A rental firm hires palletizing robots to feed, seed and cement plants for their seasonal peaks. It needs a floor-standing robot arm with a fork gripper that takes bags off a roller conveyor and stacks them on pallets at either side. Units move every few weeks and are run by people new to them, who now and then drive them into the end of their travel. They stand in dust, on floors that get hosed. What a crash spoils must be cheap and quick to change on site. The drive cabinet is ordered separately.

The arm must fit the firm's own equipment:
- Floor plates with fourteen M16 studs at 22.5° pitch on a 428 mm circle, a 67.5° gap for the cables, and two 12 mm dowels on 360 mm, square to the gap.
- Grippers to ISO 9409-1-100-6-M8.
- Conveyors with 60 mm rollers at 105 mm pitch, open 80 mm down between the rollers.

| Target | Value |
|---|---|
| Yearly volume | 120 |
| Load at the flange, gripper included | 180 kg |
| Pick and set-down radius | at least 2,750 mm |
| Rate, 25 to 50 kg bags, 90° swing, mean radius 2.0 m | 600 an hour |
| Turn about the foot | at least 280° |
| Highest surface to lay a bag on, radius 1.2 to 2.3 m | 1,200 mm |
| Bags | 65 to 180 mm thick, up to 450 mm wide |
| Mass with gripper, for the depots' forklifts | at most 1,200 kg |
| Supply | 380 V three-phase, 5 kW running; air at 6 bar |
| Power or air fails | the bag stays held |
| Full-speed overrun, 180 kg | spoils only parts changed within an hour |
| Price without cabinet | at most €26,000 |

---

## What the load does to the arm

The flange hangs 285 mm in front of the wrist pivot, so 180 kg tips the wrist with 180 × 9.81 × 0.285 = 503 N m. The wrist's own weight makes that about 630, and I double it for emergency stops: 1,260 N m. Something must hold the flange level against this in every pose.

| Choice | Taken | Rejected, and why |
|---|---|---|
| Level flange | two parallelograms of rods | A pitch motor needs a reducer for a lasting 630 N m, half as much again as the tool's 410, at the end of the forearm, and draws power |
| Elbow drive | in the elbow | A push rod from the shoulder saves 68 kg × 9.81 × 1.26 m = 840 N m there, but adds a driven crank and more pivots |
| Balance | none | Taking 5,000 N m off the shoulder with a weight at 0.5 m needs 1,020 kg, which breaks the mass limit |
| Structure | welded plate | Castings need a pattern for each link, spread over only 120 a year |

The price decides the first and last rows: four motors instead of five, and no patterns.

## Long enough without straightening

The shoulder stands 230 mm out and 620 mm up. The arms are 1,300 and 1,400 mm long. With the elbow open to its 145° limit the wrist is 2,575 mm from the shoulder, so the tool reaches 230 + 2,575 + 285 = 3,090 mm.

The high layer is hardest close in. At 1.2 m radius, with the forearm at its limit of 12° above level, the tines' undersides are 1,320 mm up. Their tips dip 42 mm as they open, which leaves about 1,280 mm.

The neck between flange and gripper is 125 mm long, most of it a slim waist. Under a plain 25 mm neck the gripper would touch the raised forearm at about 14° above level, one degree past the safety switch; under this one it does so at about 28°.

The controller keeps the forearm between 12° up and 100° down. At the worst angles the front rod still has a lever of 150 mm and the rear rod 170 mm. Their loads are 1,260 / 0.150 = 8.4 kN and 1,260 / 0.170 = 7.4 kN, light work for 44 × 25 × 3 mm tube: both are pulled, at up to 8,400 N / 368 mm² = 23 MPa.

## Need against drive, axis by axis

Because the wrist stays level, the load acts on the shoulder at the wrist pivot: 180 × 9.81 × 2.575 = 4,550 N m. The arm's own weight brings the total to about 10,000 N m (estimate).

| Axis | Needed, N m | Motor × ratio × 0.8 | Reducer, lasting / peak |
|---|---|---|---|
| Waist | bag cycle at 2.0 m: about 1,000 kg m² × 2.5 rad/s² = 2,500 | 28 × 142 × 0.8 = 3,180 | 3,100 / 7,800 |
| Shoulder | 10,000 at full reach | 48 × 249 × 0.8 = 9,560 | 7,000 / 17,500 |
| Elbow | 3,700 | 28 × 201 × 0.8 = 4,500 | 4,200 / 10,500 |
| Tool | about 12 kg m² × 12 rad/s² = 140 | 8.3 × 81 × 0.8 = 540 | 410 / 1,030 |

The shoulder is the compromise. Its reducer lasts at 180 kg only to about 2.3 m radius, and with the 77 kg gripper and a 50 kg bag to about 2.6 m. Farther out, loads are only picked and set down. At full reach the motor also lifts above its lasting 9,560 N m, but at rest it holds the arm with 10,000 / 249 = 40 of its 48 N m. The waist must turn 180 kg more gently there, since the load alone is 180 × 3.09² = 1,720 kg m². A 7.5 kW motor gives full speed up to 7,500 × 0.8 / 1.22 = 4,900 N m; heavier lifts go slower, which also limits the power drawn.

The reducers' own main bearings carry the tilt; their makers' limits for it must still be checked. The lower arm is a 254 × 155 mm box of 9.5 mm plate, and the shoulder's peak torque stresses it to 17,500 N m × 127 mm / 59 × 10⁶ mm⁴ = 38 MPa.

## Plate, and what welding asks of it

| Pieces | Material | Process |
|---|---|---|
| Base, turntable, arms, crank, wrist | S355 | plate cut by laser to 12.7 mm, by plasma or flame above; drums rolled; welded, then machined |
| Rods | S355 tube | sawn, eyes welded on in a jig |
| Motor adapters, gear housing | S355 | turned or milled |
| Stub shaft, wrist shaft and its cap, rod pins | 42CrMo4 | turned, hardened and tempered, ground |
| Tool flange, neck, cable tube, jaw shafts | C45 | turned, or sawn from bright bar |
| Jaw levers and cranks | S355 | plasma-cut, reamed, broached |
| Gripper frame | aluminium 6061-T6, rails 6063-T6 | cut or sawn, anodised |
| Tines | stainless 304 | laser-cut, bent |

The arms' flanges lie 9 mm inside the side plates, and the sides 9 mm inside the drums' ends, so each main seam has a corner for a 7 mm fillet. The seats of the three large reducers keep 3 mm of stock until the weldment is stress relieved. The gripper's frame is aluminium because each kilogram there costs 25 N m at the shoulder and a kilogram of payload.

The forearm's drum takes the arm's side load, which turns round in every swing. In a 12.7 mm wall its corner welds would lie just under their fatigue limit (estimate). The wall is therefore 19 mm thick, thickened outward, as the elbow reducer fills its inside. That cuts the stress at the welds' toes to 12.7 / 19 = 67% or less, a margin of about 1.5.

Motors, reducers, bearings, seals, cylinders, valves, plugs and boxes are bought.

## A bag held with no air

Eight 32 mm tines a side, at 105 mm pitch, pass between the rollers. Each jaw is swung by a 63 mm cylinder on a 137.5 mm crank, whose lever is 136 mm when the jaw is shut: 1,680 N × 0.136 m = 228 N m. A pressed 50 kg bag asks about 210 in a fast swing and 250 in an emergency stop (estimates), so air alone falls short. A spring latch in the cylinder adds 2,000 × 0.136 = 272 N m at the shut end. Both valves are bistable and stand behind a non-return valve, so jaws and press stay put; a button bleeds them. The press puts 1,000 N on the bag at 3.2 bar.

## Crashes that cost a sleeve or a pin

A rubber buffer's force climbs as it is pressed, so for the same peak force and stroke it takes only about half the energy. At shoulder and elbow steel sleeves fold instead, at a steady force. Forward at the shoulder, 100 kN × 50 mm gives 5.0 kJ; gravity uses 10,000 N m × 0.24 rad = 2.4, which leaves 2.6 kJ for an estimated 2.3. That holds only with the drive off: a motor still pushing adds 9,560 × 0.24 = 2.3 kJ at its lasting torque, and more at its peak, so the controller must cut it at the first touch, which isn't shown yet. The elbow needs the same. At the waist a soft 40 mm pin bends. With the brake it should take 5.8 kJ against 4.7 (estimates). One set screw holds it, in a dimple on the neutral axis, so that it bends without a notch.

## Lines through a turning waist

A slip ring for four motors would cost more and wear. Instead the trunks, 28 and 16 mm thick, and an 8 mm air tube rise through the hollow waist reducer. Split frames grip them below and above, and about a metre between takes the ±165° of twist. A conduit runs up the arms in clips, with a free loop at each joint. The trunks are changed through a screwed hatch in the base. Grooves in the base's top ring lead hose water to drains.

## Building and servicing it

1. Base, waist reducer, gear housing, turntable, waist motor.
2. Shoulder drive, lower arm, elbow drive, forearm.
3. Stub shaft, crank, rear rod, wrist, front rod.
4. Harness, grease, then the gripper from below.

Rod pins and bearing cones are slip fits, so no bearing is pressed on the standing robot. After a crash or a motor change, a 6 mm pin through one link into a hole or notch of the next finds a known angle at waist, shoulder and elbow.

## Check against the brief

| Target | Verdict |
|---|---|
| 120 a year | not shown: the processes need no dies or patterns, but the welding and boring hours for ten a month must be worked out |
| 180 kg | met to about 2.3 m; missed as a lasting load beyond, where the shoulder reducer works between its lasting and peak ratings, for picking and setting down only. A reducer with a lasting 10,000 N m would cure it out to 2,750 mm, where the shoulder needs about 10,000 × 2,235 / 2,575 = 8,700, in a wider drum and at more mass and price: does the firm need that? |
| Radius 2,750 mm | met, with the tines up to about 1,140 mm high at the 12° limit; 3,090 mm only near the floor |
| 600 an hour | to be tested; two 1.6 s swings and two 0.4 s jaw strokes leave 2.0 s of a 6 s cycle |
| 280° turn | met, 330° |
| Surface at 1,200 mm | met at the forearm's 12° limit, about 1,280 mm at 1.2 m radius |
| Bags | met, 55 to 200 mm thick; 523 mm between the tines' shanks |
| Mass 1,200 kg | met: plate, bought parts and the 77 kg gripper add up to about 1,070 kg, against a first estimate of 970; to be weighed |
| 380 V, air at 6 bar | met: 380 V motors, cylinder forces taken at 6 bar |
| 5 kW running | to be tested |
| Bag held on failure | to be tested; latch and valves serve it |
| Overrun | missed with the forearm raised and shoulder and elbow both at full speed, where the gripper may be struck and the front rod may fold; otherwise to be tested: the energies, the cutting of the drives at the first touch and the one-hour change |
| Floor plate, flange, conveyor | met: fourteen stud holes on 428 mm, two dowel holes on 360, six M8 on 100; a tine has 6.5 mm a side between rollers and uses 10 + 42 = 52 of the 80 mm depth |
| €26,000 | not costed; plate without patterns, four motors and no balancer serve it; quotes are due before release |
| Dust, hosed floors | not shown: electrical inlets and boxes are at least IP65, but motors, their plugs, valves, sensors and the gripper's connection block need a class set before they are ordered |
| Moves every few weeks | open: the model has no lifting eyes or fork pockets yet, and needs them |

Weak spots, which I accept except where work is due before release:
- The gripper is sized for one 50 kg bag, not for the rest of the 180 kg.
- The fatigue margin of the forearm drum's corner welds is an estimate, and a crack there could drop the forearm with its load, so they go on the inspection list. This stays open: the stress range at the toes must be calculated or gauged before release, and the wall thickened again if the margin isn't there.
- The elbow's sleeves have little to spare: 1.0 kJ against 0.9. The 0.9 must be reckoned again from weighed parts, and longer sleeves fitted if it grows.
- The gripper would touch the forearm at about 28° above level, and the front rod folds at 36°. A safety switch cuts the drives at 13°. From the elbow's full speed the arm then runs on by about 0.1 s × 85°/s = 8.5° before the brake bites, and by 0.9 kJ / 10 kN m = 0.09 rad, or 5°, after it (estimates): 14° of the 15° to spare. With the shoulder tipping back at its 70°/s too, the first part alone is 15.5°. This case is missed: the gripper may be struck and the rod may fold. Before release the stopping angle must be measured with both axes moving, and an earlier switch, a slower approach or a still longer neck worked out from it, for which the top layer at 1.2 m has 1,280 − 1,200 = 80 mm left to give. The model doesn't have that yet.

design.py (build123d, millimetres) builds the pieces and their assembly, and ends with product, the parts list, where each made piece names the folder of its shop programs. Its other words: bodies: what moves as one, the first standing still; joins: how the copies of a body hold; joints: a tree, each at 0 in the pose drawn; loops: pins that close a linkage; couples: gears, screws, belts and cables; cables: drawn only; order: each copy with the way it comes from, and how far; show: about six seconds of the product at work; stands: false if it is held, hung or bolted down; mounted: what a wall, door or bench holds; yearly: how many are made in a year; spec: the ratings, loads, sizes and flows of such a product; drives: what moves each axis; tools: tool points with their payload; unit: two parts of one bought reducer or screw; tolerances: datums, sizes and fits that matter, by piece. Part 1 of 5:

FILE: design.py
"""Four-axis bag palletizing robot, 180 kg class, of welded plate, with its fork gripper."""
from functools import cache
from math import acos, asin, atan2, cos, degrees, hypot, pi, radians, sin, sqrt, tan
from types import SimpleNamespace as Sizes

from build123d import *


# ---------------------------------------------------------------- stock and fits
T5, T6, T8, T10, T13, T16, T19, T25, T32, T38, T51, T76 = 4.76, 6.35, 7.94, 9.53, 12.7, 15.88, 19.05, 25.4, 31.75, 38.1, 50.8, 76.2  # plate
CLEAR = {3: 3.4, 4: 4.5, 5: 5.5, 6: 6.6, 8: 9, 10: 11, 12: 13.5, 16: 17.5, 20: 22}  # screw holes
COUNTERBORE = {5: 9.5, 8: 14.5, 10: 17.5, 16: 26}
PITCH = {3: 0.5, 4: 0.7, 5: 0.8, 6: 1, 8: 1.25, 10: 1.5, 12: 1.75, 16: 2}
SLIP, LEAD, SEAM = 0.04, 0.8, 0.06  # play of a spigot; lead-in chamfer; degrees that a rolled shell stays open
WIDE_SLIP, CLOSE, SNUG = 0.08, 0.03, 0.02  # play of a spigot over 100 across; of one that centres a motor; of a ground shaft in a bearing ring
DOWEL, PORT, GUN_WAY = 8, 8, 22  # dowel pins; the grease ports, M8 x 1; room for a grease gun
GRIP = 0.02  # interference of a taper roller cup
SET_BACK, TUBE_BEVEL = 9, 6.5  # an arm's flanges lie so far inside its sides, and the sides inside its drums, for 7 mm fillets; the bearing tube ends flush and is bevelled
SKIM, BORE_STOCK = 3, 4  # left on a seat, and on the diameter of a bore, until the weldment is machined
# Homing: a 6 mm pin drops through at waist +45, with the lower arm upright, and at elbow +20; the tool's two dots line up. Their offsets are measured at the works
HOME_PIN, HOME_NOTCH, HOME_WAIST, HOME_ELBOW, HOME_DOT = 6, 10, 45, 20, (3, 1)


def ring(d, n, start=0.0):
    return [(d / 2 * cos(radians(start + 360 * k / n)), d / 2 * sin(radians(start + 360 * k / n))) for k in range(n)]


def grid(x, y, at=(0, 0)):
    return [(at[0] + i * x / 2, at[1] + j * y / 2) for i in (-1, 1) for j in (-1, 1)]


def polar(r, angle):
    return r * cos(radians(angle)), r * sin(radians(angle))


# ---------------------------------------------------------------- skeleton
SHOULDER_X, SHOULDER_Z = 230, 620
LOWER_LENGTH, FORE_LENGTH, TOOL_X = 1300, 1400, 285
LOWER_ANGLE, FORE_ANGLE, TOOL_ANGLE = 57, -43, -16
REAR_PIN, FRONT_PIN = (-432, 250), (303, 218)  # the rods' pins, from the arms' pivots
WAIST_RANGE, SHOULDER_RANGE, ELBOW_RANGE = (-165, 165), (-73, 42), (-65, 45)  # 40 back to 75 forward; 145 to 35 between the arms
OVERRUN = 2  # degrees from the end of a range to its buffer
ELBOW_X, ELBOW_Z = (a + b for a, b in zip((SHOULDER_X, SHOULDER_Z), polar(LOWER_LENGTH, LOWER_ANGLE)))
WRIST_X, WRIST_Z = (a + b for a, b in zip((ELBOW_X, ELBOW_Z), polar(FORE_LENGTH, FORE_ANGLE)))

# 180 and 130 mm servo flanges: spigot 114.3 with 4 x M12 on 200, spigot 110 with 4 x M8 on 145
LARGE = Sizes(frame=180, flange=18, spigot=114.3, spigot_h=3, screw=12, screws=ring(200, 4, 45), notch=31, cap=100, cap_h=45, rear=70, stator=150, rotor=105,
              shaft=35, shaft_l=65, key=(10, 8, 50), key_depth=5, end_screw=8, sleeve=60, sleeve_from=4, stem=32, stem_to=143, socket=40)
SMALL = Sizes(frame=130, flange=12, spigot=110, spigot_h=4, screw=8, screws=ring(145, 4, 45), notch=22, cap=80, cap_h=40, rear=48, stator=110, rotor=75,
              shaft=22, shaft_l=45, key=(6, 6, 32), key_depth=3.5, end_screw=6, sleeve=35, sleeve_from=5, stem=18, stem_to=75, socket=23)
SHOULDER_MOTOR_L, MOTOR_L, TOOL_MOTOR_L = 340, 187, 133  # of the square body
GEAR_WEB, END_THREAD, ENCODER_SHAFT = 10, 20, 10  # an input gear's web under its end screw, and the thread in the motor's shaft
ENCODER_SOCKET, SOCKET_H = 20, 14
MOTOR_BLEND = 6  # along the edges of a motor's body
CAP_RIBS, CAP_GROOVE, TIE_HEAD = 18, (3, 5), (10, 3)  # on the encoder cap; the heads of the screws that hold a motor together
INPUT_PILOT, INPUT_PILOT_H, INPUT_BORE, INPUT_BORE_H, PORT_CIRCLE = 160, 18, 120, 15, 276
O_RING, O_GROOVE, O_ROOT, PORT_RING, PORT_RING_SEAT = (115, 3), 4, 115.2, (8, 2), (12.2, 1.6)
GALLERY, GALLERY_Z = 5, 10  # from a grease port to the gears
SHOULDER_UNIT = Sizes(flange=360, flange_t=40, body=305, body_to=130, out=256, out_from=30, height=147, boss=120, boss_h=10, ratio=249,
                      pilot=INPUT_PILOT, pilot_h=INPUT_PILOT_H, inlet=70, motor=LARGE, case_screw=16, case_screws=ring(325, 16, 11.25), case_depth=30,
                      out_screw=16, out_screws=ring(205, 18), out_depth=30)
ELBOW_UNIT = Sizes(flange=305, flange_t=28, body=250, body_to=108, out=226, out_from=30, height=120, boss=100, boss_h=10, ratio=201,
                   pilot=INPUT_PILOT, pilot_h=INPUT_PILOT_H, inlet=70, motor=LARGE, case_screw=12, case_screws=ring(280, 16, 11.25), case_depth=24,
                   out_screw=16, out_screws=ring(190, 12), out_depth=30)
TOOL_UNIT = Sizes(flange=154, flange_t=34, body=122, body_to=59, out=112, out_from=32, height=62, boss=50, boss_h=4, ratio=81,
                  pilot=52, pilot_h=5, inlet=40, motor=SMALL, case_screw=8, case_screws=ring(138, 8, 22.5), case_depth=None,
                  out_screw=10, out_screws=ring(92, 6)[1:], out_depth=20)
WAIST_UNIT = Sizes(flange=440, flange_t=30, body=372, below=61, floor=-50, body_to=48, out=345, height=60, bore=74, sleeve=100, ratio=36,
                   case_screws=ring(404, 16, 11.25), out_screws=ring(300, 16, 56.25), out_depth=30)
MODULE, WHEEL_TEETH, PINION_TEETH, WHEEL_W, BACKLASH = 2.5, 83, 21, 18, 0.15
WHEEL_GAP, PINION_FROM = 3, 73  # over the waist output; under the waist motor
GEAR_CENTRES = MODULE * (WHEEL_TEETH + PINION_TEETH) / 2
GREASE_PORTS = ring(PORT_CIRCLE, 2, 90)  # a nipple in the first, and in the second a plug that comes out for greasing
ADAPTER_D, ADAPTER_T, ADAPTER_SPIGOT_H, ADAPTER_SCREWS = 250, 20, 28, ring(216, 4)
SEAT_ROOM, SEAT_T = 4, T38 - 2 * SKIM  # a seat is so much wider than what sits on it; between the two seats of a disc
MOTOR_RECESS, INPUT_SEAL, SEAL_FLOOR, SLEEVE_WAY = 6, (60, 80, 8), 15, 66
BUFFER, BUFFER_STUD = Sizes(d=30, length=20, stud=8), 10  # polyurethane, at the waist
# Steel sleeves that fold at a steady force in kN over their stroke; they are changed after a crash
CRUSH, BIG_CRUSH = Sizes(d=30, length=50, stud=8, wall=2.5, force=50, stroke=32), Sizes(d=38, length=75, stud=10, wall=3.5, force=100, stroke=50)

# ---------------------------------------------------------------- base
BASE_ANGLE = 150  # where the connectors point
FOOT_D, FOOT_BORE, FOOT_T, ANCHORS = 478, 330, 17, ring(428, 16, 11.25)[1:-1]  # M16 studs, 13 kN each in an emergency stop
FOOT_PIN, FOOT_PINS = 12, ring(360, 2, 90)  # take the waist's torque into the floor plate
SHELL_D, SHELL_TOP = 472, 176
POCKET_W, POCKET_TOP_W, POCKET_H = 68, 54, 40  # a 24 mm spanner, ring or open, goes on the anchor nuts
RING_TOP, RING_T = 127, T32 - SKIM
DRAIN_ANGLE, DRAIN_DEPTH = 45, 3  # grooves lead water from the rim, under the reducer's flange, to drains that lie clear of the duct
RING_D, RING_SEAT, RING_DRAINS = SHELL_D - 2 * T13, WAIST_UNIT.flange + 2, ring(404, 4, DRAIN_ANGLE)
DRAIN_GROOVES = list(zip(RING_DRAINS, ring(RING_D, len(RING_DRAINS), DRAIN_ANGLE)))
DUCT_W, DUCT_H, DUCT_WALL, DUCT_R, DUCT_FROM, DUCT_L = 152.4, 76.2, 6.35, 9.5, 200, 100
DUCT_ANGLE, DUCT_TOP = 20, FOOT_T + DUCT_H  # half of its window in the shell
HATCH, HATCH_SCREWS = (190, 92, 6), grid(174, 50)
POWER_INLET, POWER_INLET_SCREWS = (112, 35), grid(130, 32)  # cut-out of a size 24 B bulkhead housing, EN 175301-801
SIGNAL_INLET, AIR_INLET, EARTH_SCREW = (DUCT_W / 2, -7, 76), (-DUCT_W / 2, -7, 76), (-DUCT_W / 2, 16, 50)  # in the duct's sides
SIGNAL_THREAD, AIR_THREAD, INLET_DEPTH = 25, 16, 8
# A split frame grips the three trunks in the base, and another on the rear plate; the metre between them takes the waist's twist, 165 degrees a metre
FRAME, FRAME_WAY, FRAME_SCREWS, FRAME_LANES, BASE_FRAME_Z, REAR_FRAME = (106, 48, 17), (76, 34), ring(92, 2), (-12, 13, -32), -7, (5, 690)
TRAY_W, TRAY_Z = 130, 1  # a tray across the foot ring keeps the trunks off the floor
# The waist's stop is a pin that bends: with the brake it takes 5.8 kJ, and 180 kg at full reach and speed bring 4.7. It is changed after a crash
STOP_PIN_D, STOP_PIN_R, STOP_PIN_TIP, STOP_PIN_DIMPLE, DOG_D, DOG_MOUTH, DOG_SCREW_Z = 40, 275, 135, (CLEAR[6], 3), 70, 199, 213
STOP_BLOCK = Sizes(width=44, foot=128, top=165, waist=128, start=SHELL_D / 2, buffer_r=268, buffer_z=148, home_r=262)

# ---------------------------------------------------------------- turntable
WAIST_FACE = RING_TOP + WAIST_UNIT.height
DECK_Z = 233  # its seat
DECK_UNDER = DECK_Z - SKIM
DECK_TOP, DECK_SEAT = DECK_UNDER + T25, 400
MOTOR_ANGLE = 130  # of the waist motor, behind the web
HOUSING_D, HOUSING_T, HOUSING_EAR, GEAR_ROOM, GEAR_ROOM_H = 390, 50, 14, 220, 23
HOUSING_RECESS = WAIST_FACE - (DECK_Z - HOUSING_T)
HOUSING_SCREWS, HOUSING_SINK = WAIST_UNIT.out_screws[:12], 17
DECK_SCREWS, DECK_THREAD = [polar(178, 6 + 12 * k) for k in (6, 7, 14, 15, *range(17, 24))], 34  # clear of drum, web, stop and motor, for a straight driver
DECK_PINS, SPARE_PINS = ring(368, 2, 84), ring(368, 2, 18)  # the spare holes hold the gear housing while it is milled
DECK_PORTS = [polar(95, 270), polar(95, 55)]  # grease goes in at the nipple in the first, and out where the plug of the second is taken out
WAIST_MOTOR_SCREWS = [(GEAR_CENTRES + x, y) for x, y in LARGE.screws]
WAIST_ADAPTER_T, WAIST_ADAPTER_PINS, DOWEL_DEPTH, MOTOR_THREAD = 50, [(0, -72), (0, 72)], 12, 17.5
CABLE_TUBE_D, CABLE_TUBE_BORE, CABLE_TUBE_L, CABLE_TUBE_PRESS, CABLE_TUBE_COLLAR = 72, 64, 174, 0.06, (76, 3)
TUBE_SEAL = (70, 85, 8)
TUBE_BUSH = (60, 68, 2, 12)  # bore, flange, its thickness, and length in the tube
DECK_BACK, DECK_NEAR, DECK_FAR, DECK_R, DECK_NOSE_R = -410, -345, 325, 20, 110
FRONT_X = 377
SKIRT_Z, SKIRT_Y, SKIRT_BACK = 170, 276, -385
DRUM_D, DRUM_NEAR, DRUM_FAR = 390, -160, 105
FRONT_TOP = SHOULDER_Z - sqrt((DRUM_D / 2) ** 2 - (FRONT_X - SHOULDER_X) ** 2)
FRONT_TOP_Y, FRONT_FOOT_Y = (-110, 55), 185
WEB_Y, WEB_BACK, WEB_GAP_TOP, WEB_SHOULDER = -48, -125, 560, 735
FAR_WEB_Y, CROSS_WALL_X = FRONT_TOP_Y[1], 60  # with web and front plate they close a box under the drum
RIB_X, RIB_W, RIB_TOP = -45, 24, 520
REAR_X, REAR_TOP, REAR_FOOT_Y, REAR_TOP_Y = -220, 752, (-262, 208), (-148, 64)
WINDOW_Y, WINDOW_TOP, PEEP, PEEP_D = (-175, 15), 340, (-55, 465), 140
SHELF_X, SHELF_Y = (-270, -140), (-190, 70)
LUG_R, LUG_FOOT, GUSSET_W, GUSSET_H, GUSSET_TOE, GUSSET_X = 42, 116, 165, 105, 35, -175
BULKHEAD_Y = -32  # the reducer's seat
# The stops take 180 kg at full speed with the rotor, against gravity and without the brake: the shoulder brings 2.3 kJ forward, where its buffer takes 2.6,
# and 1.3 back, where it takes 1.5; the elbow brings 0.9 and its buffers take 1.0. The buffers hold the force down to what dogs, posts and welds bear at 200 MPa.
# Each stop is a tooth with a buffer on either flank, at a radius "at", and two blocks that meet them
SHOULDER_STOP = Sizes(at=207, tip=187, root=229, back=-174, heel=18, y=123, dog_top=226, dog_toe=(180, -16), dog_back=(200, 46), dog_heel=24)
SHOULDER_ENDS = (Sizes(face=257, y=143, buffer=BIG_CRUSH), Sizes(face=212, y=154, buffer=CRUSH))  # forward and back: where a dog's face meets its buffer, over the hub disc
ELBOW_STOP = Sizes(angle=198, at=193, width=44, depth=32, buffer_z=18, ear_top=(213, 26), ear_foot=(152, 38), block_top=210, block_foot=47, block_y=81)
SPLITTER, SPLITTER_AT, SPLITTER_FOOT = (90, 270, 88), (-310, 0), 4  # harness distribution box
SPLITTER_SCREWS, SPLITTER_TERMINALS = grid(60, 326), (64, 250, 70)
# Each trunk is one screened torsion cable, from its inlet to the terminals: 4 x 10, 8 x 4, 4 x 1.5 and 8 x 0.75 mm2 for motors and brakes, and 19 pairs of 0.25 mm2 for signals
TRUNK_D, SIGNAL_D, SENSOR_D, TUBE, CONDUIT_D, GLAND_L = (28, 16), 8, 4, 8, 30, 22  # cables, air tube and conduit
POWER_D = {"waist": 15, "shoulder": 20, "elbow": 15, "tool": 11}  # screened servo leads with a brake pair: 4 x 4, 4 x 10, 4 x 4 and 4 x 1.5 mm2
SPLITTER_GLANDS = {name: ((SPLITTER[0] / 2, y, 26), (1, 0, 0), d) for name, y, d in (("shoulder power", -114, POWER_D["shoulder"]), ("shoulder encoder", -82, SIGNAL_D))}
SPLITTER_GLANDS |= {name: ((x, SPLITTER[1] / 2, z), (0, 1, 0), d) for name, x, z, d in (
    ("arm", -16, 48, CONDUIT_D), ("elbow power", 24, 32, POWER_D["elbow"]), ("elbow encoder", 24, 60, SIGNAL_D))}
SPLITTER_GLANDS |= {name: ((x, y, SPLITTER[2]), (0, 0, 1), d) for name, x, y, d in (
    ("power", -18, 0, TRUNK_D[0]), ("signals", -22, 40, TRUNK_D[1]), ("air", -22, -36, TUBE),
    ("waist power", -22, 112, POWER_D["waist"]), ("waist encoder", -22, 82, SIGNAL_D), ("battery", 24, 96, SIGNAL_D))}
CLIP_SCREW_Y, CLIP_T = 24, 3  # clips grip the conduit and clamps the elbow's leads, with a free loop across each joint
CLIP_R = CONDUIT_D / 2 + CLIP_T
LEAD_CLAMP, LEAD_WAYS = (20, 46, 22), ((-13, POWER_D["elbow"]), (13, SIGNAL_D))
DECK_CLIP, DECK_CLAMP = (-170, 298), (-170, 240)
BOX_W, BOX_H, BOX_WALL, BOX_BOSS_H = 160, 64, 3, 8  # battery box
BOX_SCREWS, LID_SCREWS, BOX_GLAND = grid(104, 124), grid(144, 144), ((-BOX_W / 2, -24, 44), (-1, 0, 0), SIGNAL_D)
BOARD, BOARD_R, BOARD_SCREWS = (90, 64, 1.6), 3, grid(80, 54)
CELL_AT, CELL_PEGS = (-26, 13), [(2.75, 6), (49.25, -6)]  # the AA holder's plus pin, and its two pegs from there
BOARD_SOCKETS, BOARD_SOCKET_H, BOARD_LEAD_D = [(x, -24) for x in (-28, -16, 16, 28)], 7, 2.5  # one an encoder

# ---------------------------------------------------------------- arms
LOWER_NEAR, LOWER_W, LOWER_DEPTH = BULKHEAD_Y + SHOULDER_UNIT.height, 155, 254
LOWER_SIDE_Y, LOWER_FACE, LOWER_DRUM_L = LOWER_NEAR + SET_BACK, LOWER_DEPTH / 2 - SET_BACK, LOWER_W + 2 * SET_BACK  # near side, outside of a flange, both drums
HUB_D, HEAD_D, HUB_DISC_T = 280, 344, T38 - SKIM
HEAD_SEAT = 120  # y of the elbow reducer's seat
DIAPHRAGMS, DIAPHRAGM_HOLE = (420, 960), 90
SIDE_CLIP, BACK_CLIP, SIDE_CLAMPS = (230, 50), (640, 22), [(x, -30) for x in (230, 555, 880)]  # along the lower arm and across it
FORE_W, FORE_DEPTH, FORE_DRUM_D, FORE_DRUM_WALL = 152, 203, 259.6 + 2 * T19, T19  # the drum's wall takes the arm's side load, which turns round in every swing; the reducer fills its inside
FORE_FACE, FORE_DRUM_L = FORE_DEPTH / 2 - SET_BACK, FORE_W + 2 * SET_BACK
FORE_SEAT = HEAD_SEAT - ELBOW_UNIT.height
CLIPS = (215, 685, 1090, 1190)
STUB_SCREWS, STUB_THREAD = ring(126, 6), 27

# ---------------------------------------------------------------- crank, rods and pivots
CRANK_NEAR, BAR_W, BOSS_D = -167, 44.45, 72
CRANK_FAR = CRANK_NEAR + T25
CRANK_BEARING, WRIST_BEARING, ROD_BEARING = (45, 85, 20.75), (55, 100, 22.75), (35, 72, 17)  # 30209, 30211, 6207
CRANK_SEAL, WRIST_SEAL = (60, 85, 8), (70, 100, 10)
# The wrist's seals have their lips outward: grease from the nipple goes through both bearings and out under the lips, and dust stays outside
LIP_LEAD, LIP_LEAD_L = 4, 5  # DIN 3760 lead-in of a land that enters against a lip: off its diameter, and long
CRANK_HUB_D, CRANK_HUB_L, CRANK_HUB_WAY, CRANK_CUPS = 120, 109, 76, (32.75, 73)  # the cups' backs, from its inner end
STUB_FLANGE, STUB_FLANGE_T = 150, 14
STUB_NUT, PIN_NUT = (40, 58, 9), (30, 45, 7)  # KM8, KM6
CRANK_HUB_FROM = FORE_SEAT - SEAT_T - (CRANK_NEAR + CRANK_HUB_L)  # along the stub
STUB_LAND = CRANK_HUB_FROM + CRANK_CUPS[0] - CRANK_BEARING[2]
STUB_NUT_AT = CRANK_HUB_FROM + CRANK_CUPS[1] + CRANK_BEARING[2]
CRANK_CAP_D, CRANK_CAP_SCREWS, CAP_T, CAP_THREAD = 110, ring(98, 6), 8, 14
CRANK_CAP_BOSS = [(80, CAP_T + 4), (82, CAP_T + 3), (82, CAP_T)]  # its raised middle
EYE_D, EYE_L, EYE_LIP, EYE_LIP_D, EYE_GAP, EYE_SCREWS = 100, 50, 4, 62, 2, ring(86, 8, 22.5)
ROD_W, ROD_H, ROD_WALL, ROD_R = 44.45, 25.4, 3, 4.5
EYE_FLAT = 44.5
ROD_VENT, VENT_D = (0, ROD_H / 2, 60), 3  # lets the air out while the eyes are welded on
FRONT_ROD_Y = -123
PIN_BORE, PIN_HEAD, PIN_HEAD_T, SPACER_D, SPACER_BORE = 38, 50, 6, 45, 35.2
PIN_HOLES, PIN_HOLE = ring(30, 2), (5, 6)  # for a pin spanner, while the locknut is tightened
PIN_NUT_AT = EYE_GAP + EYE_LIP + 2 * ROD_BEARING[2]
FINE, RELIEF, UNDERCUT = 1.5, 3, 2.3  # pitch of the locknuts; their thread relief
TUBE_D, TUBE_WAY, TUBE_SEAT = 127, 90, 36.75  # the forearm's bearing tube

# ---------------------------------------------------------------- wrist
CHEEK_Y, CHEEK_R, WRIST_TOP, WRIST_FRONT, LUG_BACK = 79, 70, 73, 376, 162
WRIST_LUG_R = WRIST_FRONT - FRONT_PIN[0]
UPSTAND_W, UPSTAND_TOP = 85, 225
# The floor is set in from the lower edges and welded from below, so that no bead comes near the reducer's seat
FLOOR_Z, FLOOR_SEAT, FLOOR_BACK, FLOOR_DRAINS, BACK_X, BACK_H = -62, 17, 180, grid(132, 132), 192, 86
PIVOT_CAP_D, PIVOT_CAP_T, PIVOT_SCREWS, PIVOT_END = 96, 12, ring(83, 4, 45), 100
PIVOT_SHIM, PIVOT_HEAD_GAP = (42, 52, 2), 2  # the shim sets the bearings' preload; the shaft's head stays clear of its cheek
CONE_Y = FORE_W / 2 - TUBE_SEAT + WRIST_BEARING[2]
CHEEK_CLAMPS = [(FRONT_PIN[0] + x, FRONT_PIN[1] + y) for x, y in ring(80, 2)]
JUNCTION, JUNCTION_AT, JUNCTION_SCREWS = (190, 70, 50), (153, 8), ring(176, 2)  # on the far cheek, where the conduit ends
JUNCTION_TERMINALS = (150, 20, 34)
JUNCTION_GLANDS = {name: ((x, side * JUNCTION[1] / 2, JUNCTION[2] / 2), (0, side, 0), d) for name, x, side, d in (
    ("tool power", 46, -1, POWER_D["tool"]), ("tool encoder", 18, -1, SIGNAL_D), ("switch", -8, -1, SENSOR_D), ("gripper", 60, 1, SIGNAL_D), ("air", 34, 1, TUBE))}
JUNCTION_GLANDS["arm"] = ((-56, 0, JUNCTION[2]), (0, 0, 1), CONDUIT_D)  # near the pivot, on a swivel
# The switch sees the forearm's side from 13 degrees above the level to 101 below; beyond, it cuts the drives. With shoulder and elbow both at full speed the gripper may still touch and the front rod fold
SWITCH_AT, SWITCH_EAR, SWITCH_D, SWITCH_L = polar(121, 136), 22, 18, 66
CHEEK_DOT = (TOOL_X, 10 - CHEEK_R)
TOOL_ADAPTER_W, TOOL_ADAPTER_T, TOOL_SEAL = 150, 25, (35, 52, 7)
TOOL_CASE_Z = FLOOR_Z + FLOOR_SEAT + TOOL_UNIT.flange_t
TOOL_PORT_Z, PLUG_WAY = TOOL_CASE_Z - TOOL_UNIT.flange_t / 2, 14
# ISO 9409-1-100-6-M8
FLANGE_D, FLANGE_RIM, FLANGE_RIM_T, FLANGE_T, FLANGE_PILOT, FLANGE_PILOT_H = 125, 138, 6, 20, 63, 6
FLANGE_SCREWS, FLANGE_PIN = ring(100, 6, 30), (50, 0)
FLANGE_Z = TOOL_CASE_Z - TOOL_UNIT.height - FLANGE_T

# ---------------------------------------------------------------- gripper: x along the rows of tines, z = 0 on the flange
# Under a plain neck of 25 the gripper would touch the raised forearm at 14 degrees above the level; 100 more put this off to 28
NECK_PLATE, NECK_DROP, NECK_HEAD_T, NECK_WAIST, NECK_BORE = 25, 100, 16, 84, 50
NECK_D, NECK_T, NECK_SPIGOT, NECK_SPIGOT_H, NECK_SCREWS, NECK_THREAD, NECK_PIN = 125, NECK_PLATE + NECK_DROP, 30, 5, grid(36, 100), 19, (-32, 0)
TOP_L, TOP_W, TOP_MIDDLE, TOP_R = 470, 90, (210, 110), 10
TOP_Z = -NECK_T - T16
CROSS_Y, CROSS_L, CROSS_H, CROSS_SCREWS_X, ARCH_W, ARCH_H, CROSS_SINK = 210, 270, 63.5, (-33, 0, 33), 48, 46, 11.5
RAIL_X, RAIL_L, RAIL_W, RAIL_H, RAIL_CORE = 120, 950, 30, 60, 6.8  # 30 x 60 profile, slot 8
SLOT, SLOT_LIP, SLOT_W, SLOT_DEEP = 8.2, 2.5, 16, 9.5
RAIL_Z = TOP_Z - CROSS_H - RAIL_H / 2
PILLOW_X, PILLOW = 161, Sizes(height=36.5, length=140, width=38, bolts=105, foot=15, hub=34.5, body=23, seat=52, rim=33.7, long=19.8, short=14.3)  # UCP205
BLOCK_PLATE_X, BLOCK_PLATE_L, BLOCK_PLATE_SCREWS = (105, 180), 150, 110
JAW_Y, JAW_OPEN = 238, 48
JAW_Z = RAIL_Z - RAIL_H / 2 - T13 - PILLOW.height
JAW_SHAFT_D, JAW_KEY, JAW_KEY_DEPTH, JAW_HUB_KEYWAY, SHAFT_THREAD = 25, (8, 7, 25), 4, 15.8, 20
LEVER_X, LEVER_R, LEVER_ARM = 185, 38, 22
JAW_SHAFT_L = 2 * (LEVER_X + T25)
JAW_KEYS, CRANK_KEY = (-LEVER_X - 10, LEVER_X + 10), (*JAW_KEY[:2], 32)  # under the levers, and under the crank
BAR_X, BAR, BAR_L, BAR_Y = 33, 25.4, 770, (-114, -216)  # in the jaw: x outward, y up
BAR_CAP_T, BAR_PEG, BAR_PEG_HOLE, PEG_GRIP = 3, (5, 8), 10, 0.15  # the cap's peg is so much thicker than its hole
LEVER_BACK = BAR_X + BAR + LEVER_ARM
LEVER_OUTLINE = [(20, 32), (72, -22), (88, -76), (LEVER_BACK, -98), (LEVER_BACK, -236), (BAR_X + BAR, -236), (BAR_X + BAR, -96), (40, -84), (0, -58), (-28, -25)]
TINE_PITCH, TINES, TINE_W, TINE_TIP, TINE_TOP, TINE_SHANK, TINE_FINGER, TINE_R = 105, 8, 32, 18, -98, 190, 195, 18
TINES_X = [TINE_PITCH * (k - (TINES - 1) / 2) for k in range(TINES)]
LEVERS_X = (-LEVER_X - T25 / 2, LEVER_X + T25 / 2)
# ISO 15552 cylinders for the jaws, and a guided one for the bag press; push, pull and latch in newtons, at 6 bar
CYLINDER = Sizes(bore=63, stroke=100, width=75, body=221, cap=40.5, screws=grid(56.5, 56.5), collar=45, collar_h=27, rear_h=4, rod=20, shoulder=37, thread=16, thread_l=32,
                 port=16.66, port_x=0, push=1870, pull=1680, latch=2000, latch_boss=(28, 16))
PRESS = Sizes(bore=63, stroke=150, length=162, width=78, body=199, cap=32, screws=grid(142, 58), rod=20, guide=25, guides=ring(124, 2), tail=14, gap=2,
              plate=(158, 70, 12), plate_screws=grid(130, 40), port=13.16, port_x=-45, push=1870, pull=1680)
CLEVIS, CLEVIS_L, CLEVIS_PIN, ROD_NUT = 32, 64, 16, 8
TRUNNION_W, TRUNNION_H, TRUNNION_T, TRUNNION_PIN, TRUNNION_L, TRUNNION_AT = 90, 86, 28, 20, 20, -90  # between the two reed switches
# A 50 kg bag under the press asks 210 N m of a shut jaw in a swing at full speed and reach, and 250 in an emergency stop. Air holds 230, and the cylinder's spring latch,
# which drops in at the shut end and is lifted by the air that opens the jaw, 270 more. The crank's pin, from its shaft, when open
CRANK_IN, CRANK_UP, JAW_HUB_R, JAW_HEAD_R, CLEVIS_ROOM = 90, 104, 26, 15, 90
JAW_CRANK_PIN = polar(hypot(CRANK_IN, CRANK_UP), 90 - JAW_OPEN + degrees(atan2(CRANK_IN, CRANK_UP)))
# The trunnions lie on the rails' middle, so that the cylinders' tails hang low and pass under the raised forearm
CYLINDER_REACH = CYLINDER.shoulder + CYLINDER.stroke + ROD_NUT + CLEVIS_L - TRUNNION_AT
CYLINDER_SLOPE = degrees(asin((JAW_Z + CRANK_UP - RAIL_Z) / CYLINDER_REACH))
TRUNNION_Y = CRANK_IN - JAW_Y - polar(CYLINDER_REACH, CYLINDER_SLOPE)[0]
TRUNNION_BLOCK, TRUNNION_SINK = (57.15, 57.15, RAIL_X - RAIL_W / 2 - TRUNNION_W / 2 - 0.5), 18
TRUNNION_SCREWS = [(side * 18, side * RAIL_W / 2) for side in (-1, 1)]
BUSH, TRUNNION_BUSH = (16, 18, 15), (20, 23, 20)
PRESS_FORCE = 1000  # newtons on the bag, with the regulator at 3.2 bar; bags from 55 to 200 thick. The guide rods take a bag that bears off centre, and the swing's side load
PRESS_L, PRESS_W, PRESS_H, PRESS_WALL, PRESS_R = 500, 76.2, 38.1, 4.76, 6
SOCKET_WAY, GUIDE_WAY = 20, 28  # in the press bar, for its screws and their washers; in the top plate, for the guide rods' tails
VALVE = Sizes(length=67, tall=35, thick=22, outlets=(-11.25, 11.25), exhausts=(-19.5, 19.5), port=13.16, exhaust=9.73, screws=[(-11, -13), (11, -13)], pilot=14, coil=29)
VALVE_AT, SENSOR_SCREWS = (85, 42), [(70, 12), (70, 37)]  # on a cross bar: along it, and up
FITTING_H, FITTING_REACH, FITTING_THREAD, FITTING_KNOB = 15.5, 23.5, 8, 10
LINE_CLAMP, LINE_CLAMP_AT, LINE_CLAMP_WAYS = (12, 38, 12), (0, 118), (-12, -22)  # holds air and signal lines where they reach the gripper
HOLDER, HOLDER_AT, HOLDER_SCREWS = (18, 46, 16), (30, 160), [(-16, -12), (-16, 12)]  # non-return valve with a bleed button
HOLDER_FOOT = (32, 5)
TIE_Y, TIE_W, TIE_T, TIE_HEAD_SIZE, TUBE_TIE_AT, TIE_BITE = -44, 7.6, 1.6, (7.6, 12, 11.8), (148, 120, -88 - NECK_DROP), 0.3  # one holds two leads on the near rail, another is pulled tight round four tubes
IO_BLOCK, IO_BLOCK_Y, IO_BLOCK_SCREWS = (30, 110, 18), 118, [(0, -48), (0, 48)]

UP = (Align.CENTER, Align.CENTER, Align.MIN)
DOWN = (Align.CENTER, Align.CENTER, Align.MAX)


# ================================================================ features
def section(profile):
    """The half section of a round piece, from (diameter, z) points."""
    with BuildSketch(Plane.XZ) as half:
        Polygon(*[(d / 2, z) for d, z in profile], align=None)
    return half.sketch


def holes(points, d, z=0.0, depth=None):
    """Holes along z: through, or blind from the face at z."""
    with Locations(*[(x, y, z) for x, y in points]):
        Hole(d / 2, depth)


def cross_holes(points, axis, d, depth):
    """Holes from points on a side face, along x or y."""
    with Locations(*[Location(p, (0, 90, 0) if axis == Axis.X else (90, 0, 0)) for p in points]):
        Hole(d / 2, depth)


def plate(outline, thickness):
    with BuildPart() as piece:
        with BuildSketch():
            Polygon(*outline, align=None)
        extrude(amount=thickness, dir=(0, 0, 1))
    return piece.part


def strip(length, width, thickness):
    with BuildPart() as piece:
        with BuildSketch():
            Rectangle(length, width, align=(Align.MIN, Align.CENTER))
        extrude(amount=thickness)
    return piece.part


def bush(bore, d, length):
    with BuildPart() as piece:
        Cylinder(d / 2, length, align=UP)
        Hole(bore / 2)
    return piece.part


def box_tube(width, height, wall, radius, length):
    with BuildPart() as tube:
        with BuildSketch():
            RectangleRounded(width, height, radius)
            RectangleRounded(width - 2 * wall, height - 2 * wall, radius - wall, mode=Mode.SUBTRACT)
        extrude(amount=length)
    return tube.part


def shell(d, wall, length, window=None, arc=360 - SEAM, notch=None):
    """Rolled plate with its seam on +x. window: from, to and half angle of an opening across the seam; notch: the angle of a homing notch in its first rim."""
    openings = [(0, *window)] if window else []
    if notch is not None:
        openings.append((notch, 0, HOME_NOTCH, degrees(HOME_PIN / (d - wall))))
    with BuildPart() as drum:
        revolve(section([(d - 2 * wall, 0), (d, 0), (d, length), (d - 2 * wall, length)]), -Axis.Z, arc)
        for at, low, high, angle in openings:
            opening = section([(d / 2, low), (2 * d, low), (2 * d, high), (d / 2, high)]).rotate(Axis.Z, at - angle)
            revolve(opening, Axis.Z, 2 * angle, mode=Mode.SUBTRACT)
    return drum.part


def tangent(point, centre, r, side):
    """Where a line from the point touches the circle."""
    dx, dy = point[0] - centre[0], point[1] - centre[1]
    x, y = polar(r, degrees(atan2(dy, dx) + side * acos(r / hypot(dx, dy))))
    return centre[0] + x, centre[1] + y


def turned(points, angle):
    return [tuple(Vector(x, y).rotate(Axis.Z, angle))[:2] for x, y in points]


def bore_profile(d, length):
    """A bore with a lead-in at each end, from the top down."""
    return [(d + 2 * LEAD, length), (d, length - LEAD), (d, LEAD), (d + 2 * LEAD, 0)]


# ================================================================ base
def make_foot_ring():
    with BuildPart() as foot:
        Cylinder(FOOT_D / 2, FOOT_T, align=UP)
        Hole(FOOT_BORE / 2)
        holes(ANCHORS, CLEAR[16])
        holes(FOOT_PINS, FOOT_PIN)
    return foot.part


def make_cable_tray():
    with BuildPart() as tray:
        with BuildSketch():
            Circle(FOOT_BORE / 2)
            Rectangle(FOOT_D, TRAY_W, mode=Mode.INTERSECT)
        extrude(amount=T5)
    return tray.part


def make_base_shell():
    middle = (SHELL_D - T13) / 2
    with BuildPart() as pocket:
        for r in (middle - T13, middle + T13):
            with BuildSketch(Plane.YZ.offset(r)):
                foot, top = (r * tan(w / 2 / middle) for w in (POCKET_W, POCKET_TOP_W))
                Polygon((-foot, 0), (foot, 0), (top, POCKET_H), (-top, POCKET_H), align=None)
        loft(ruled=True)
    with BuildPart() as drum:
        add(shell(SHELL_D, T13, SHELL_TOP - FOOT_T, (0, DUCT_H, DUCT_ANGLE)))
        with Locations(*[Rot(0, 0, degrees(atan2(y, x))) for x, y in ANCHORS]):
            add(pocket.part, mode=Mode.SUBTRACT)
    return drum.part


def make_top_ring():  # welded from below
    with BuildPart() as top:
        revolve(section([(RING_D, 0), (RING_D, T32), (RING_SEAT, T32), (RING_SEAT, RING_T), *bore_profile(WAIST_UNIT.body, RING_T)[:2], (WAIST_UNIT.body, 0)]), Axis.Z)
        holes(WAIST_UNIT.case_screws, 16)
        holes(RING_DRAINS, CLEAR[6])
        with BuildSketch(Plane.XY.offset(RING_T - DRAIN_DEPTH)):
            for drain, rim in DRAIN_GROOVES:
                SlotCenterPoint(rim, drain, CLEAR[6])
        extrude(amount=DRAIN_DEPTH + SKIM, mode=Mode.SUBTRACT)
    return top.part


def make_connector_duct():
    with BuildPart() as duct:
        add(box_tube(DUCT_W, DUCT_H, DUCT_WALL, DUCT_R, DUCT_L))
        for place, d in ((SIGNAL_INLET, SIGNAL_THREAD), (AIR_INLET, AIR_THREAD), (EARTH_SCREW, 6)):
            cross_holes([place], Axis.X, d, 2 * DUCT_WALL)
    return duct.part


def frame_way(at):
    """The opening under a cable frame, and its screws."""
    with BuildSketch() as opening:
        with Locations(at):
            RectangleRounded(*FRAME_WAY, 6)
    return opening.sketch, [(at[0] + x, at[1] + y) for x, y in FRAME_SCREWS]


def make_duct_wall():
    opening, screws = frame_way((0, BASE_FRAME_Z))
    with BuildPart() as wall:
        Box(DUCT_W, DUCT_H, T6, align=UP)
        extrude(opening, T6, mode=Mode.SUBTRACT)
        holes(screws, 5)
    return wall.part


def make_connector_flange():
    with BuildPart() as flange:
        with BuildSketch():
            RectangleRounded(*HATCH)
            RectangleRounded(DUCT_W - 2 * DUCT_WALL, DUCT_H - 2 * DUCT_WALL, DUCT_R - DUCT_WALL, mode=Mode.SUBTRACT)
        extrude(amount=T8)
        holes(HATCH_SCREWS, 6)
    return flange.part


def make_connector_plate():  # the hatch through which the trunks are changed
    with BuildPart() as panel:
        with BuildSketch():
            RectangleRounded(*HATCH)
            RectangleRounded(*POWER_INLET, 3, mode=Mode.SUBTRACT)
        extrude(amount=T6)
        holes(POWER_INLET_SCREWS, 4)
        holes(HATCH_SCREWS, CLEAR[6])
    return panel.part


STOP_BLOCK_HOLE = (STOP_BLOCK.width / 2, STOP_BLOCK.buffer_z, STOP_BLOCK.buffer_r - STOP_BLOCK.start)
STOP_BLOCK_HOME = (0, STOP_BLOCK.top, STOP_BLOCK.home_r - STOP_BLOCK.start)


def make_waist_stop_block():
    s = STOP_BLOCK
    flank = [(s.foot / 2, DUCT_TOP), (s.foot / 2, DUCT_TOP + 8), (s.width / 2, s.waist), (s.width / 2, s.top)]
    with BuildPart() as block:
        add(plate([*flank, *[(-x, y) for x, y in flank[::-1]]], T51))
        cross_holes([STOP_BLOCK_HOLE], Axis.X, BUFFER.stud, s.width + 1)
        cross_holes([STOP_BLOCK_HOME], Axis.Y, HOME_PIN, HOME_NOTCH)
    return block.part


# ================================================================ turntable
HOUSING_BOLTS, HOUSING_PINS, HOUSING_PORTS = (turned(p, -MOTOR_ANGLE) for p in (DECK_SCREWS, DECK_PINS + SPARE_PINS, DECK_PORTS))


def make_gear_housing():
    corners = [p for p in WAIST_MOTOR_SCREWS if p[0] > GEAR_CENTRES]
    x, y = corners[0]
    with BuildPart() as housing:
        with BuildSketch():
            Circle(HOUSING_D / 2)
            with Locations((x / 2, 0)):
                RectangleRounded(x + 2 * HOUSING_EAR, 2 * (y + HOUSING_EAR), HOUSING_EAR)
        extrude(amount=HOUSING_T)
        holes([(0, 0)], WAIST_UNIT.out, 0, HOUSING_RECESS)
        holes([(0, 0)], GEAR_ROOM, 0, HOUSING_RECESS + GEAR_ROOM_H)
        holes([(0, 0)], CABLE_TUBE_D)
        holes([(GEAR_CENTRES, 0)], SLEEVE_WAY)
        holes(HOUSING_SCREWS, CLEAR[16])
        holes(HOUSING_SCREWS, COUNTERBORE[16], HOUSING_T, HOUSING_SINK)
        holes(HOUSING_BOLTS, 16, HOUSING_T, DECK_THREAD)
        holes(HOUSING_PINS, DOWEL)
        holes([(GEAR_CENTRES + x, y) for x, y in WAIST_ADAPTER_PINS], DOWEL, HOUSING_T, DOWEL_DEPTH)
        holes(WAIST_MOTOR_SCREWS, LARGE.screw, HOUSING_T, MOTOR_THREAD)
        holes(HOUSING_PORTS, PORT)
    return housing.part


CABLE_TUBE = [(TUBE_SEAL[0] - 2 * LEAD, CABLE_TUBE_L), (TUBE_SEAL[0], CABLE_TUBE_L - 2), (TUBE_SEAL[0], 29), (CABLE_TUBE_D + CABLE_TUBE_PRESS, 26),
              (CABLE_TUBE_D + CABLE_TUBE_PRESS, CABLE_TUBE_COLLAR[1]), CABLE_TUBE_COLLAR, (CABLE_TUBE_COLLAR[0], 0)]


def make_cable_tube():
    with BuildPart() as tube:
        revolve(section([*CABLE_TUBE, *bore_profile(CABLE_TUBE_BORE, CABLE_TUBE_L)[::-1]]), Axis.Z)
    return tube.part


def make_waist_adapter():
    with BuildPart() as adapter:
        with BuildSketch():
            RectangleRounded(LARGE.frame, LARGE.frame, LARGE.frame / 2 - LARGE.screws[0][0])
        extrude(amount=WAIST_ADAPTER_T)
        holes([(0, 0)], LARGE.spigot, WAIST_ADAPTER_T, MOTOR_RECESS)
        holes([(0, 0)], INPUT_SEAL[1], WAIST_ADAPTER_T, SEAL_FLOOR)
        Hole(SLEEVE_WAY / 2)
        holes(LARGE.screws, CLEAR[LARGE.screw])
        holes(WAIST_ADAPTER_PINS, DOWEL)
    return adapter.part


DECK_TAPS = [*[(SPLITTER_AT[0] + x, SPLITTER_AT[1] + y) for x, y in SPLITTER_SCREWS], (DECK_CLIP[0], DECK_CLIP[1] - CLIP_SCREW_Y), DECK_CLAMP]
DECK_DOG, DECK_HOME = polar(STOP_PIN_R, BASE_ANGLE + 180), polar(STOP_BLOCK.home_r, BASE_ANGLE - HOME_WAIST)


def make_deck():
    with BuildPart() as deck:
        with BuildSketch() as outline:
            Polygon((DECK_BACK, DECK_NEAR), (FRONT_X, DECK_NEAR), (FRONT_X, DECK_FAR), (DECK_BACK, DECK_FAR), align=None)
            fillet(outline.vertices().group_by(Axis.X)[-1].sort_by(Axis.Y)[0], DECK_NOSE_R)
            fillet(outline.vertices().group_by(Axis.X)[0], DECK_R)
            with Locations(Rot(0, 0, MOTOR_ANGLE) * Pos(GEAR_CENTRES, 0)):  # the waist motor and the cables
                RectangleRounded(LARGE.frame + 6, LARGE.frame + 6, 20, mode=Mode.SUBTRACT)
            Circle(CABLE_TUBE_D / 2 + 10, mode=Mode.SUBTRACT)
        extrude(amount=T25)
        holes([(0, 0)], DECK_SEAT, 0, SKIM)
        holes([DECK_DOG], DOG_D)
        holes([DECK_HOME], HOME_PIN)
        holes(DECK_SCREWS, CLEAR[16])
        holes(DECK_PINS, DOWEL)
        holes(DECK_PORTS, GUN_WAY)
        holes(DECK_TAPS, 6)
    return deck.part


def make_side_skirt():
    return strip(FRONT_X - SKIRT_BACK, DECK_UNDER - SKIRT_Z, T10)


def make_rear_skirt():
    return strip(2 * (SKIRT_Y - T10), DECK_UNDER - SKIRT_Z, T10)


def make_front_plate():
    return plate([(-SKIRT_Y, SKIRT_Z), (SKIRT_Y, SKIRT_Z), (SKIRT_Y, DECK_UNDER), (FRONT_FOOT_Y, DECK_UNDER), (FRONT_FOOT_Y, DECK_TOP),
                  (FRONT_TOP_Y[1], FRONT_TOP), (FRONT_TOP_Y[0], FRONT_TOP)], T13)


def make_web():
    with BuildPart() as web:
        with BuildSketch():
            Polygon((WEB_BACK, DECK_TOP), (FRONT_X, DECK_TOP), (FRONT_X, SHOULDER_Z - DRUM_D / 4), (SHOULDER_X - DRUM_D / 3, WEB_SHOULDER), (REAR_X, WEB_SHOULDER),
                    (REAR_X, WEB_GAP_TOP), (WEB_BACK, WEB_GAP_TOP), align=None)
            with Locations((SHOULDER_X, SHOULDER_Z)):
                Circle(DRUM_D / 2, mode=Mode.SUBTRACT)
        extrude(amount=T16)
    return web.part


CROSS_WALL_TOP = SHOULDER_Z - sqrt((DRUM_D / 2) ** 2 - (SHOULDER_X - CROSS_WALL_X - T16) ** 2)


def make_far_web():
    with BuildPart() as web:
        with BuildSketch():
            Polygon((CROSS_WALL_X, DECK_TOP), (FRONT_X, DECK_TOP), (FRONT_X, SHOULDER_Z - DRUM_D / 4), (CROSS_WALL_X, SHOULDER_Z - DRUM_D / 8), align=None)
            with Locations((SHOULDER_X, SHOULDER_Z)):
                Circle(DRUM_D / 2, mode=Mode.SUBTRACT)
        extrude(amount=T16)
    return web.part


def make_cross_wall():  # its cut corners vent the box
    with BuildPart() as wall:
        with BuildSketch() as outline:
            with Locations((WEB_Y, DECK_TOP)):
                Rectangle(FAR_WEB_Y - T16 - WEB_Y, CROSS_WALL_TOP - DECK_TOP, align=Align.MIN)
            chamfer(outline.vertices().group_by(Axis.Y)[0], 10)
        extrude(amount=T16)
    return wall.part


def make_web_rib():
    return strip(RIB_TOP - DECK_TOP, RIB_W, T13)


REAR_BOX_SCREWS = [(PEEP[0] + x, PEEP[1] + y) for x, y in BOX_SCREWS]


def make_rear_plate():
    opening, screws = frame_way(REAR_FRAME)
    with BuildPart() as rear:
        with BuildSketch():
            Polygon((REAR_FOOT_Y[0], DECK_TOP), (WINDOW_Y[0], DECK_TOP), (WINDOW_Y[0], WINDOW_TOP), (WINDOW_Y[1], WINDOW_TOP), (WINDOW_Y[1], DECK_TOP),
                    (REAR_FOOT_Y[1], DECK_TOP), (REAR_TOP_Y[1], REAR_TOP), (REAR_TOP_Y[0], REAR_TOP), align=None)
        extrude(amount=T16)
        extrude(opening, T16, mode=Mode.SUBTRACT)
        holes(screws, 5)
        holes([PEEP], PEEP_D)
        holes(REAR_BOX_SCREWS, 6)
    return rear.part


def make_shelf():
    return strip(SHELF_X[1] - SHELF_X[0], SHELF_Y[1] - SHELF_Y[0], T19)


LUG_H = SHOULDER_Z + REAR_PIN[1] - REAR_TOP - T19


def make_rod_lug():
    left, right = (-LUG_FOOT / 2, -LUG_H), (LUG_FOOT / 2, -LUG_H)
    with BuildPart() as lug:
        with BuildSketch():
            Circle(LUG_R)
            Polygon(left, right, tangent(right, (0, 0), LUG_R, 1), tangent(left, (0, 0), LUG_R, -1), align=None)
        extrude(amount=T25)
        Hole(PIN_BORE / 2)
    return lug.part


def make_lug_gusset():
    return plate([(0, 0), (GUSSET_W, 0), (GUSSET_W, GUSSET_TOE), (GUSSET_W - GUSSET_TOE, GUSSET_TOE + 8), (GUSSET_TOE, GUSSET_H + 18), (0, GUSSET_H + 18)], T13)


DRUM_NOTCH, HOME_R = 180, (DRUM_D - T10) / 2

def make_shoulder_drum():
    return shell(DRUM_D, T10, DRUM_FAR - DRUM_NEAR, notch=DRUM_NOTCH)


def seated_disc(d, bore, seat, back_seat):
    """A disc with a seat sunk into each side; z = 0 is the first."""
    with BuildPart() as disc:
        revolve(section([(back_seat, -SEAT_T), (back_seat, SKIM - T38), (d, SKIM - T38), (d, SKIM), (seat, SKIM), (seat, 0),
                         *[(b, z - SEAT_T) for b, z in bore_profile(bore, SEAT_T)]]), Axis.Z)
    return disc.part


def reducer_seat(d, unit):
    """The disc between a motor adapter and its reducer; z = 0 is the reducer's seat."""
    with BuildPart() as disc:
        add(seated_disc(d, INPUT_PILOT, unit.flange + SEAT_ROOM, ADAPTER_D + SEAT_ROOM))
        holes(unit.case_screws, CLEAR[unit.case_screw])
        holes(ADAPTER_SCREWS, 10)
        holes(GREASE_PORTS, PORT)
    return disc.part


def make_shoulder_bulkhead():
    return reducer_seat(DRUM_D - 2 * T10, SHOULDER_UNIT)


DOG_L, DOG_SCREW = DECK_TOP - DOG_MOUTH, (DOG_D / 2, 0, DOG_SCREW_Z - DOG_MOUTH)


def make_waist_dog():  # the socket of the stop pin, set through the deck
    with BuildPart() as dog:
        revolve(section([(DOG_D, 0), (DOG_D, DOG_L), *bore_profile(STOP_PIN_D, DOG_L)]), Axis.Z)
        cross_holes([DOG_SCREW], Axis.X, 6, DOG_D / 2)
    return dog.part


STOP_PIN_L, STOP_PIN_FIT = DECK_TOP - STOP_PIN_TIP, STOP_PIN_D - 0.2
STOP_PIN = [(STOP_PIN_FIT - 4, 0), (STOP_PIN_FIT, 2), (STOP_PIN_FIT, STOP_PIN_L - 2), (STOP_PIN_FIT - 4, STOP_PIN_L)]
STOP_PIN_SEAT = (STOP_PIN_FIT / 2, 0, DOG_SCREW_Z - STOP_PIN_TIP)


def make_stop_pin():  # its set screw sits in a dimple on the neutral axis, so that it bends unnotched
    with BuildPart() as pin:
        revolve(section([(0, 0), *STOP_PIN, (0, STOP_PIN_L)]), Axis.Z)
        cross_holes([STOP_PIN_SEAT], Axis.X, *STOP_PIN_DIMPLE)
    return pin.part


def on_flank(end, side, r):
    """A point on the flank of the stand that carries the buffer of this end."""
    return turned([(r, -side * end.buffer.length)], end.face)[0]


STAND_HOLES = [((*on_flank(end, side, SHOULDER_STOP.at), SHOULDER_STOP.y + T51 - end.y), (*polar(1, end.face - side * 90), 0), end.buffer.stud) for end, side in zip(SHOULDER_ENDS, (1, -1))]
STAND_THREAD = BUFFER_STUD + 4


def make_stop_stand():  # stands on the deck under the lower arm's hub
    s, (forward, back), deck, front = SHOULDER_STOP, SHOULDER_ENDS, DECK_TOP - SHOULDER_Z, FRONT_X - SHOULDER_X
    tooth = [on_flank(forward, 1, s.root), on_flank(forward, 1, s.tip), on_flank(back, -1, s.tip), on_flank(back, -1, s.root)]
    with BuildPart() as stand:
        add(plate([(s.back, deck), (front, deck), (front, deck + s.heel), *tooth, (s.back, tooth[-1][1] - s.heel)], T51))
        for place, inward, d in STAND_HOLES:
            with Locations(Plane(place, z_dir=inward)):
                Hole(d / 2, STAND_THREAD)
    return stand.part


# The nose goes into the reducer's own bore; it and the motor's pilot are ground in one set-up, which keeps the input gear within 0.03 of the axis
ADAPTER_NOSE = INPUT_BORE - CLOSE
ADAPTER_SPIGOT = [(INPUT_BORE - 2 * LEAD, ADAPTER_SPIGOT_H), (ADAPTER_NOSE, ADAPTER_SPIGOT_H - 2), (ADAPTER_NOSE, 0), (ADAPTER_D, 0)]
ADAPTER_BORE = [(d, z - ADAPTER_T) for d, z in ((LARGE.spigot + 2 * LEAD, 0), (LARGE.spigot, LEAD), (LARGE.spigot, MOTOR_RECESS), (INPUT_SEAL[1] + 2 * LEAD, MOTOR_RECESS),
                (INPUT_SEAL[1], MOTOR_RECESS + LEAD), (INPUT_SEAL[1], SEAL_FLOOR), (SLEEVE_WAY, SEAL_FLOOR), (SLEEVE_WAY, ADAPTER_T + ADAPTER_SPIGOT_H))]
O_GROOVE_AT = ADAPTER_SPIGOT_H - 9


def o_groove(z):
    return section([(O_ROOT, z), (INPUT_BORE + 1, z), (INPUT_BORE + 1, z + O_GROOVE), (O_ROOT, z + O_GROOVE)])


def make_motor_adapter():
    with BuildPart() as adapter:
        revolve(section([*ADAPTER_SPIGOT, (ADAPTER_D, -ADAPTER_T), *ADAPTER_BORE]), Axis.Z)
        revolve(o_groove(O_GROOVE_AT), Axis.Z, mode=Mode.SUBTRACT)
        holes(LARGE.screws, LARGE.screw)
        holes(ADAPTER_SCREWS, CLEAR[10])
    return adapter.part


# ================================================================ arms
def chord(d, half):
    """How far from a drum's axis a plate ends that lies half off the arm's middle."""
    return sqrt((d / 2) ** 2 - half ** 2)


LOWER_FLANGE = (chord(HUB_D, LOWER_FACE - T10), LOWER_LENGTH - chord(HEAD_D, LOWER_FACE - T10))
FORE_FLANGE = (chord(FORE_DRUM_D, FORE_FACE - T8), FORE_LENGTH)


def make_lower_arm_side():
    with BuildPart() as side:
        with BuildSketch():
            with Locations((chord(HUB_D, LOWER_DEPTH / 2) + 4, 0)):
                Rectangle(LOWER_LENGTH - chord(HUB_D, LOWER_DEPTH / 2) - chord(HEAD_D, LOWER_DEPTH / 2) - 6, LOWER_DEPTH, align=(Align.MIN, Align.CENTER))
            Circle(HUB_D / 2, mode=Mode.SUBTRACT)
            with Locations((LOWER_LENGTH, 0)):
                Circle(HEAD_D / 2, mode=Mode.SUBTRACT)
        extrude(amount=T10)
        holes([(HOME_R, 0)], HOME_PIN)
    return side.part


SIDE_TAPS = [(SIDE_CLIP[0], SIDE_CLIP[1] - CLIP_SCREW_Y), *SIDE_CLAMPS]
BACK_TAP = (BACK_CLIP[0] - LOWER_FLANGE[0], BACK_CLIP[1] - CLIP_SCREW_Y)


def make_lower_arm_far_side():
    with BuildPart() as side:
        add(make_lower_arm_side())
        holes(SIDE_TAPS, 6)
    return side.part


def make_lower_arm_front():
    return strip(LOWER_FLANGE[1] - LOWER_FLANGE[0], LOWER_W - 2 * T10, T10)


def make_lower_arm_back():
    with BuildPart() as back:
        add(make_lower_arm_front())
        holes([BACK_TAP], 6)
    return back.part


def diaphragm(width, depth):
    with BuildPart() as wall:
        with BuildSketch() as outline:
            Rectangle(width, depth)
            chamfer(outline.vertices(), 10)
        extrude(amount=T6)
        Hole(DIAPHRAGM_HOLE / 2)
    return wall.part


def make_lower_arm_diaphragm():
    return diaphragm(LOWER_W - 2 * T10, 2 * (LOWER_FACE - T10))


def make_hub_drum():
    return shell(HUB_D, T10, LOWER_DRUM_L)


EAR_HOME_ANGLE = -14
EAR_HOME, HEAD_NOTCH = polar((HEAD_D - T10) / 2, EAR_HOME_ANGLE), LOWER_ANGLE + 180 + HOME_ELBOW - ELBOW_STOP.angle - EAR_HOME_ANGLE


def make_head_drum():
    return shell(HEAD_D, T10, LOWER_DRUM_L, notch=HEAD_NOTCH)


def make_hub_disc():
    d = HUB_D - 2 * T10
    with BuildPart() as disc:
        revolve(section([(d, 0), (d, HUB_DISC_T), *bore_profile(SHOULDER_UNIT.boss, HUB_DISC_T)]), Axis.Z)
        holes(SHOULDER_UNIT.out_screws, CLEAR[SHOULDER_UNIT.out_screw])
    return disc.part


def make_head_disc():
    return reducer_seat(HEAD_D - 2 * T10, ELBOW_UNIT)


def buttress(outline, drum, thickness):
    with BuildPart() as block:
        with BuildSketch():
            Polygon(*outline, align=None)
            Circle(drum / 2, mode=Mode.SUBTRACT)
        extrude(amount=thickness)
    return block.part


def make_shoulder_dog():  # its face lies along x
    s, (toe_r, toe), foot = SHOULDER_STOP, SHOULDER_STOP.dog_toe, HUB_D / 2 - 2
    return buttress([polar(foot, toe), (toe_r, 0), (s.dog_top, 0), (s.dog_top, s.dog_back[1] / 2), s.dog_back, polar(foot, s.dog_heel)], HUB_D, T38)


def make_stop_post():  # as it stands when it meets the buffer of a tooth on +x
    s, face = ELBOW_STOP, ELBOW_STOP.width / 2 + CRUSH.length
    return buttress([(HEAD_D / 4, face), (s.block_top, face), (s.block_top - 10, face + 26), polar(HEAD_D / 2 - 2, s.block_foot)], HEAD_D, T76)


def make_elbow_ear():  # spreads the stop's load over the forearm's drum
    (top, half), (r, angle) = ELBOW_STOP.ear_top, ELBOW_STOP.ear_foot
    with BuildPart() as ear:
        with BuildSketch():
            Polygon((0, 0), polar(r, -angle), (top, -half), (top, half), polar(r, angle), align=None)
            Circle(FORE_DRUM_D / 2, mode=Mode.SUBTRACT)
        extrude(amount=T25)
        holes([EAR_HOME], HOME_PIN)
    return ear.part


ELBOW_DOG_HOLE = (0, ELBOW_STOP.width / 2, ELBOW_STOP.buffer_z)
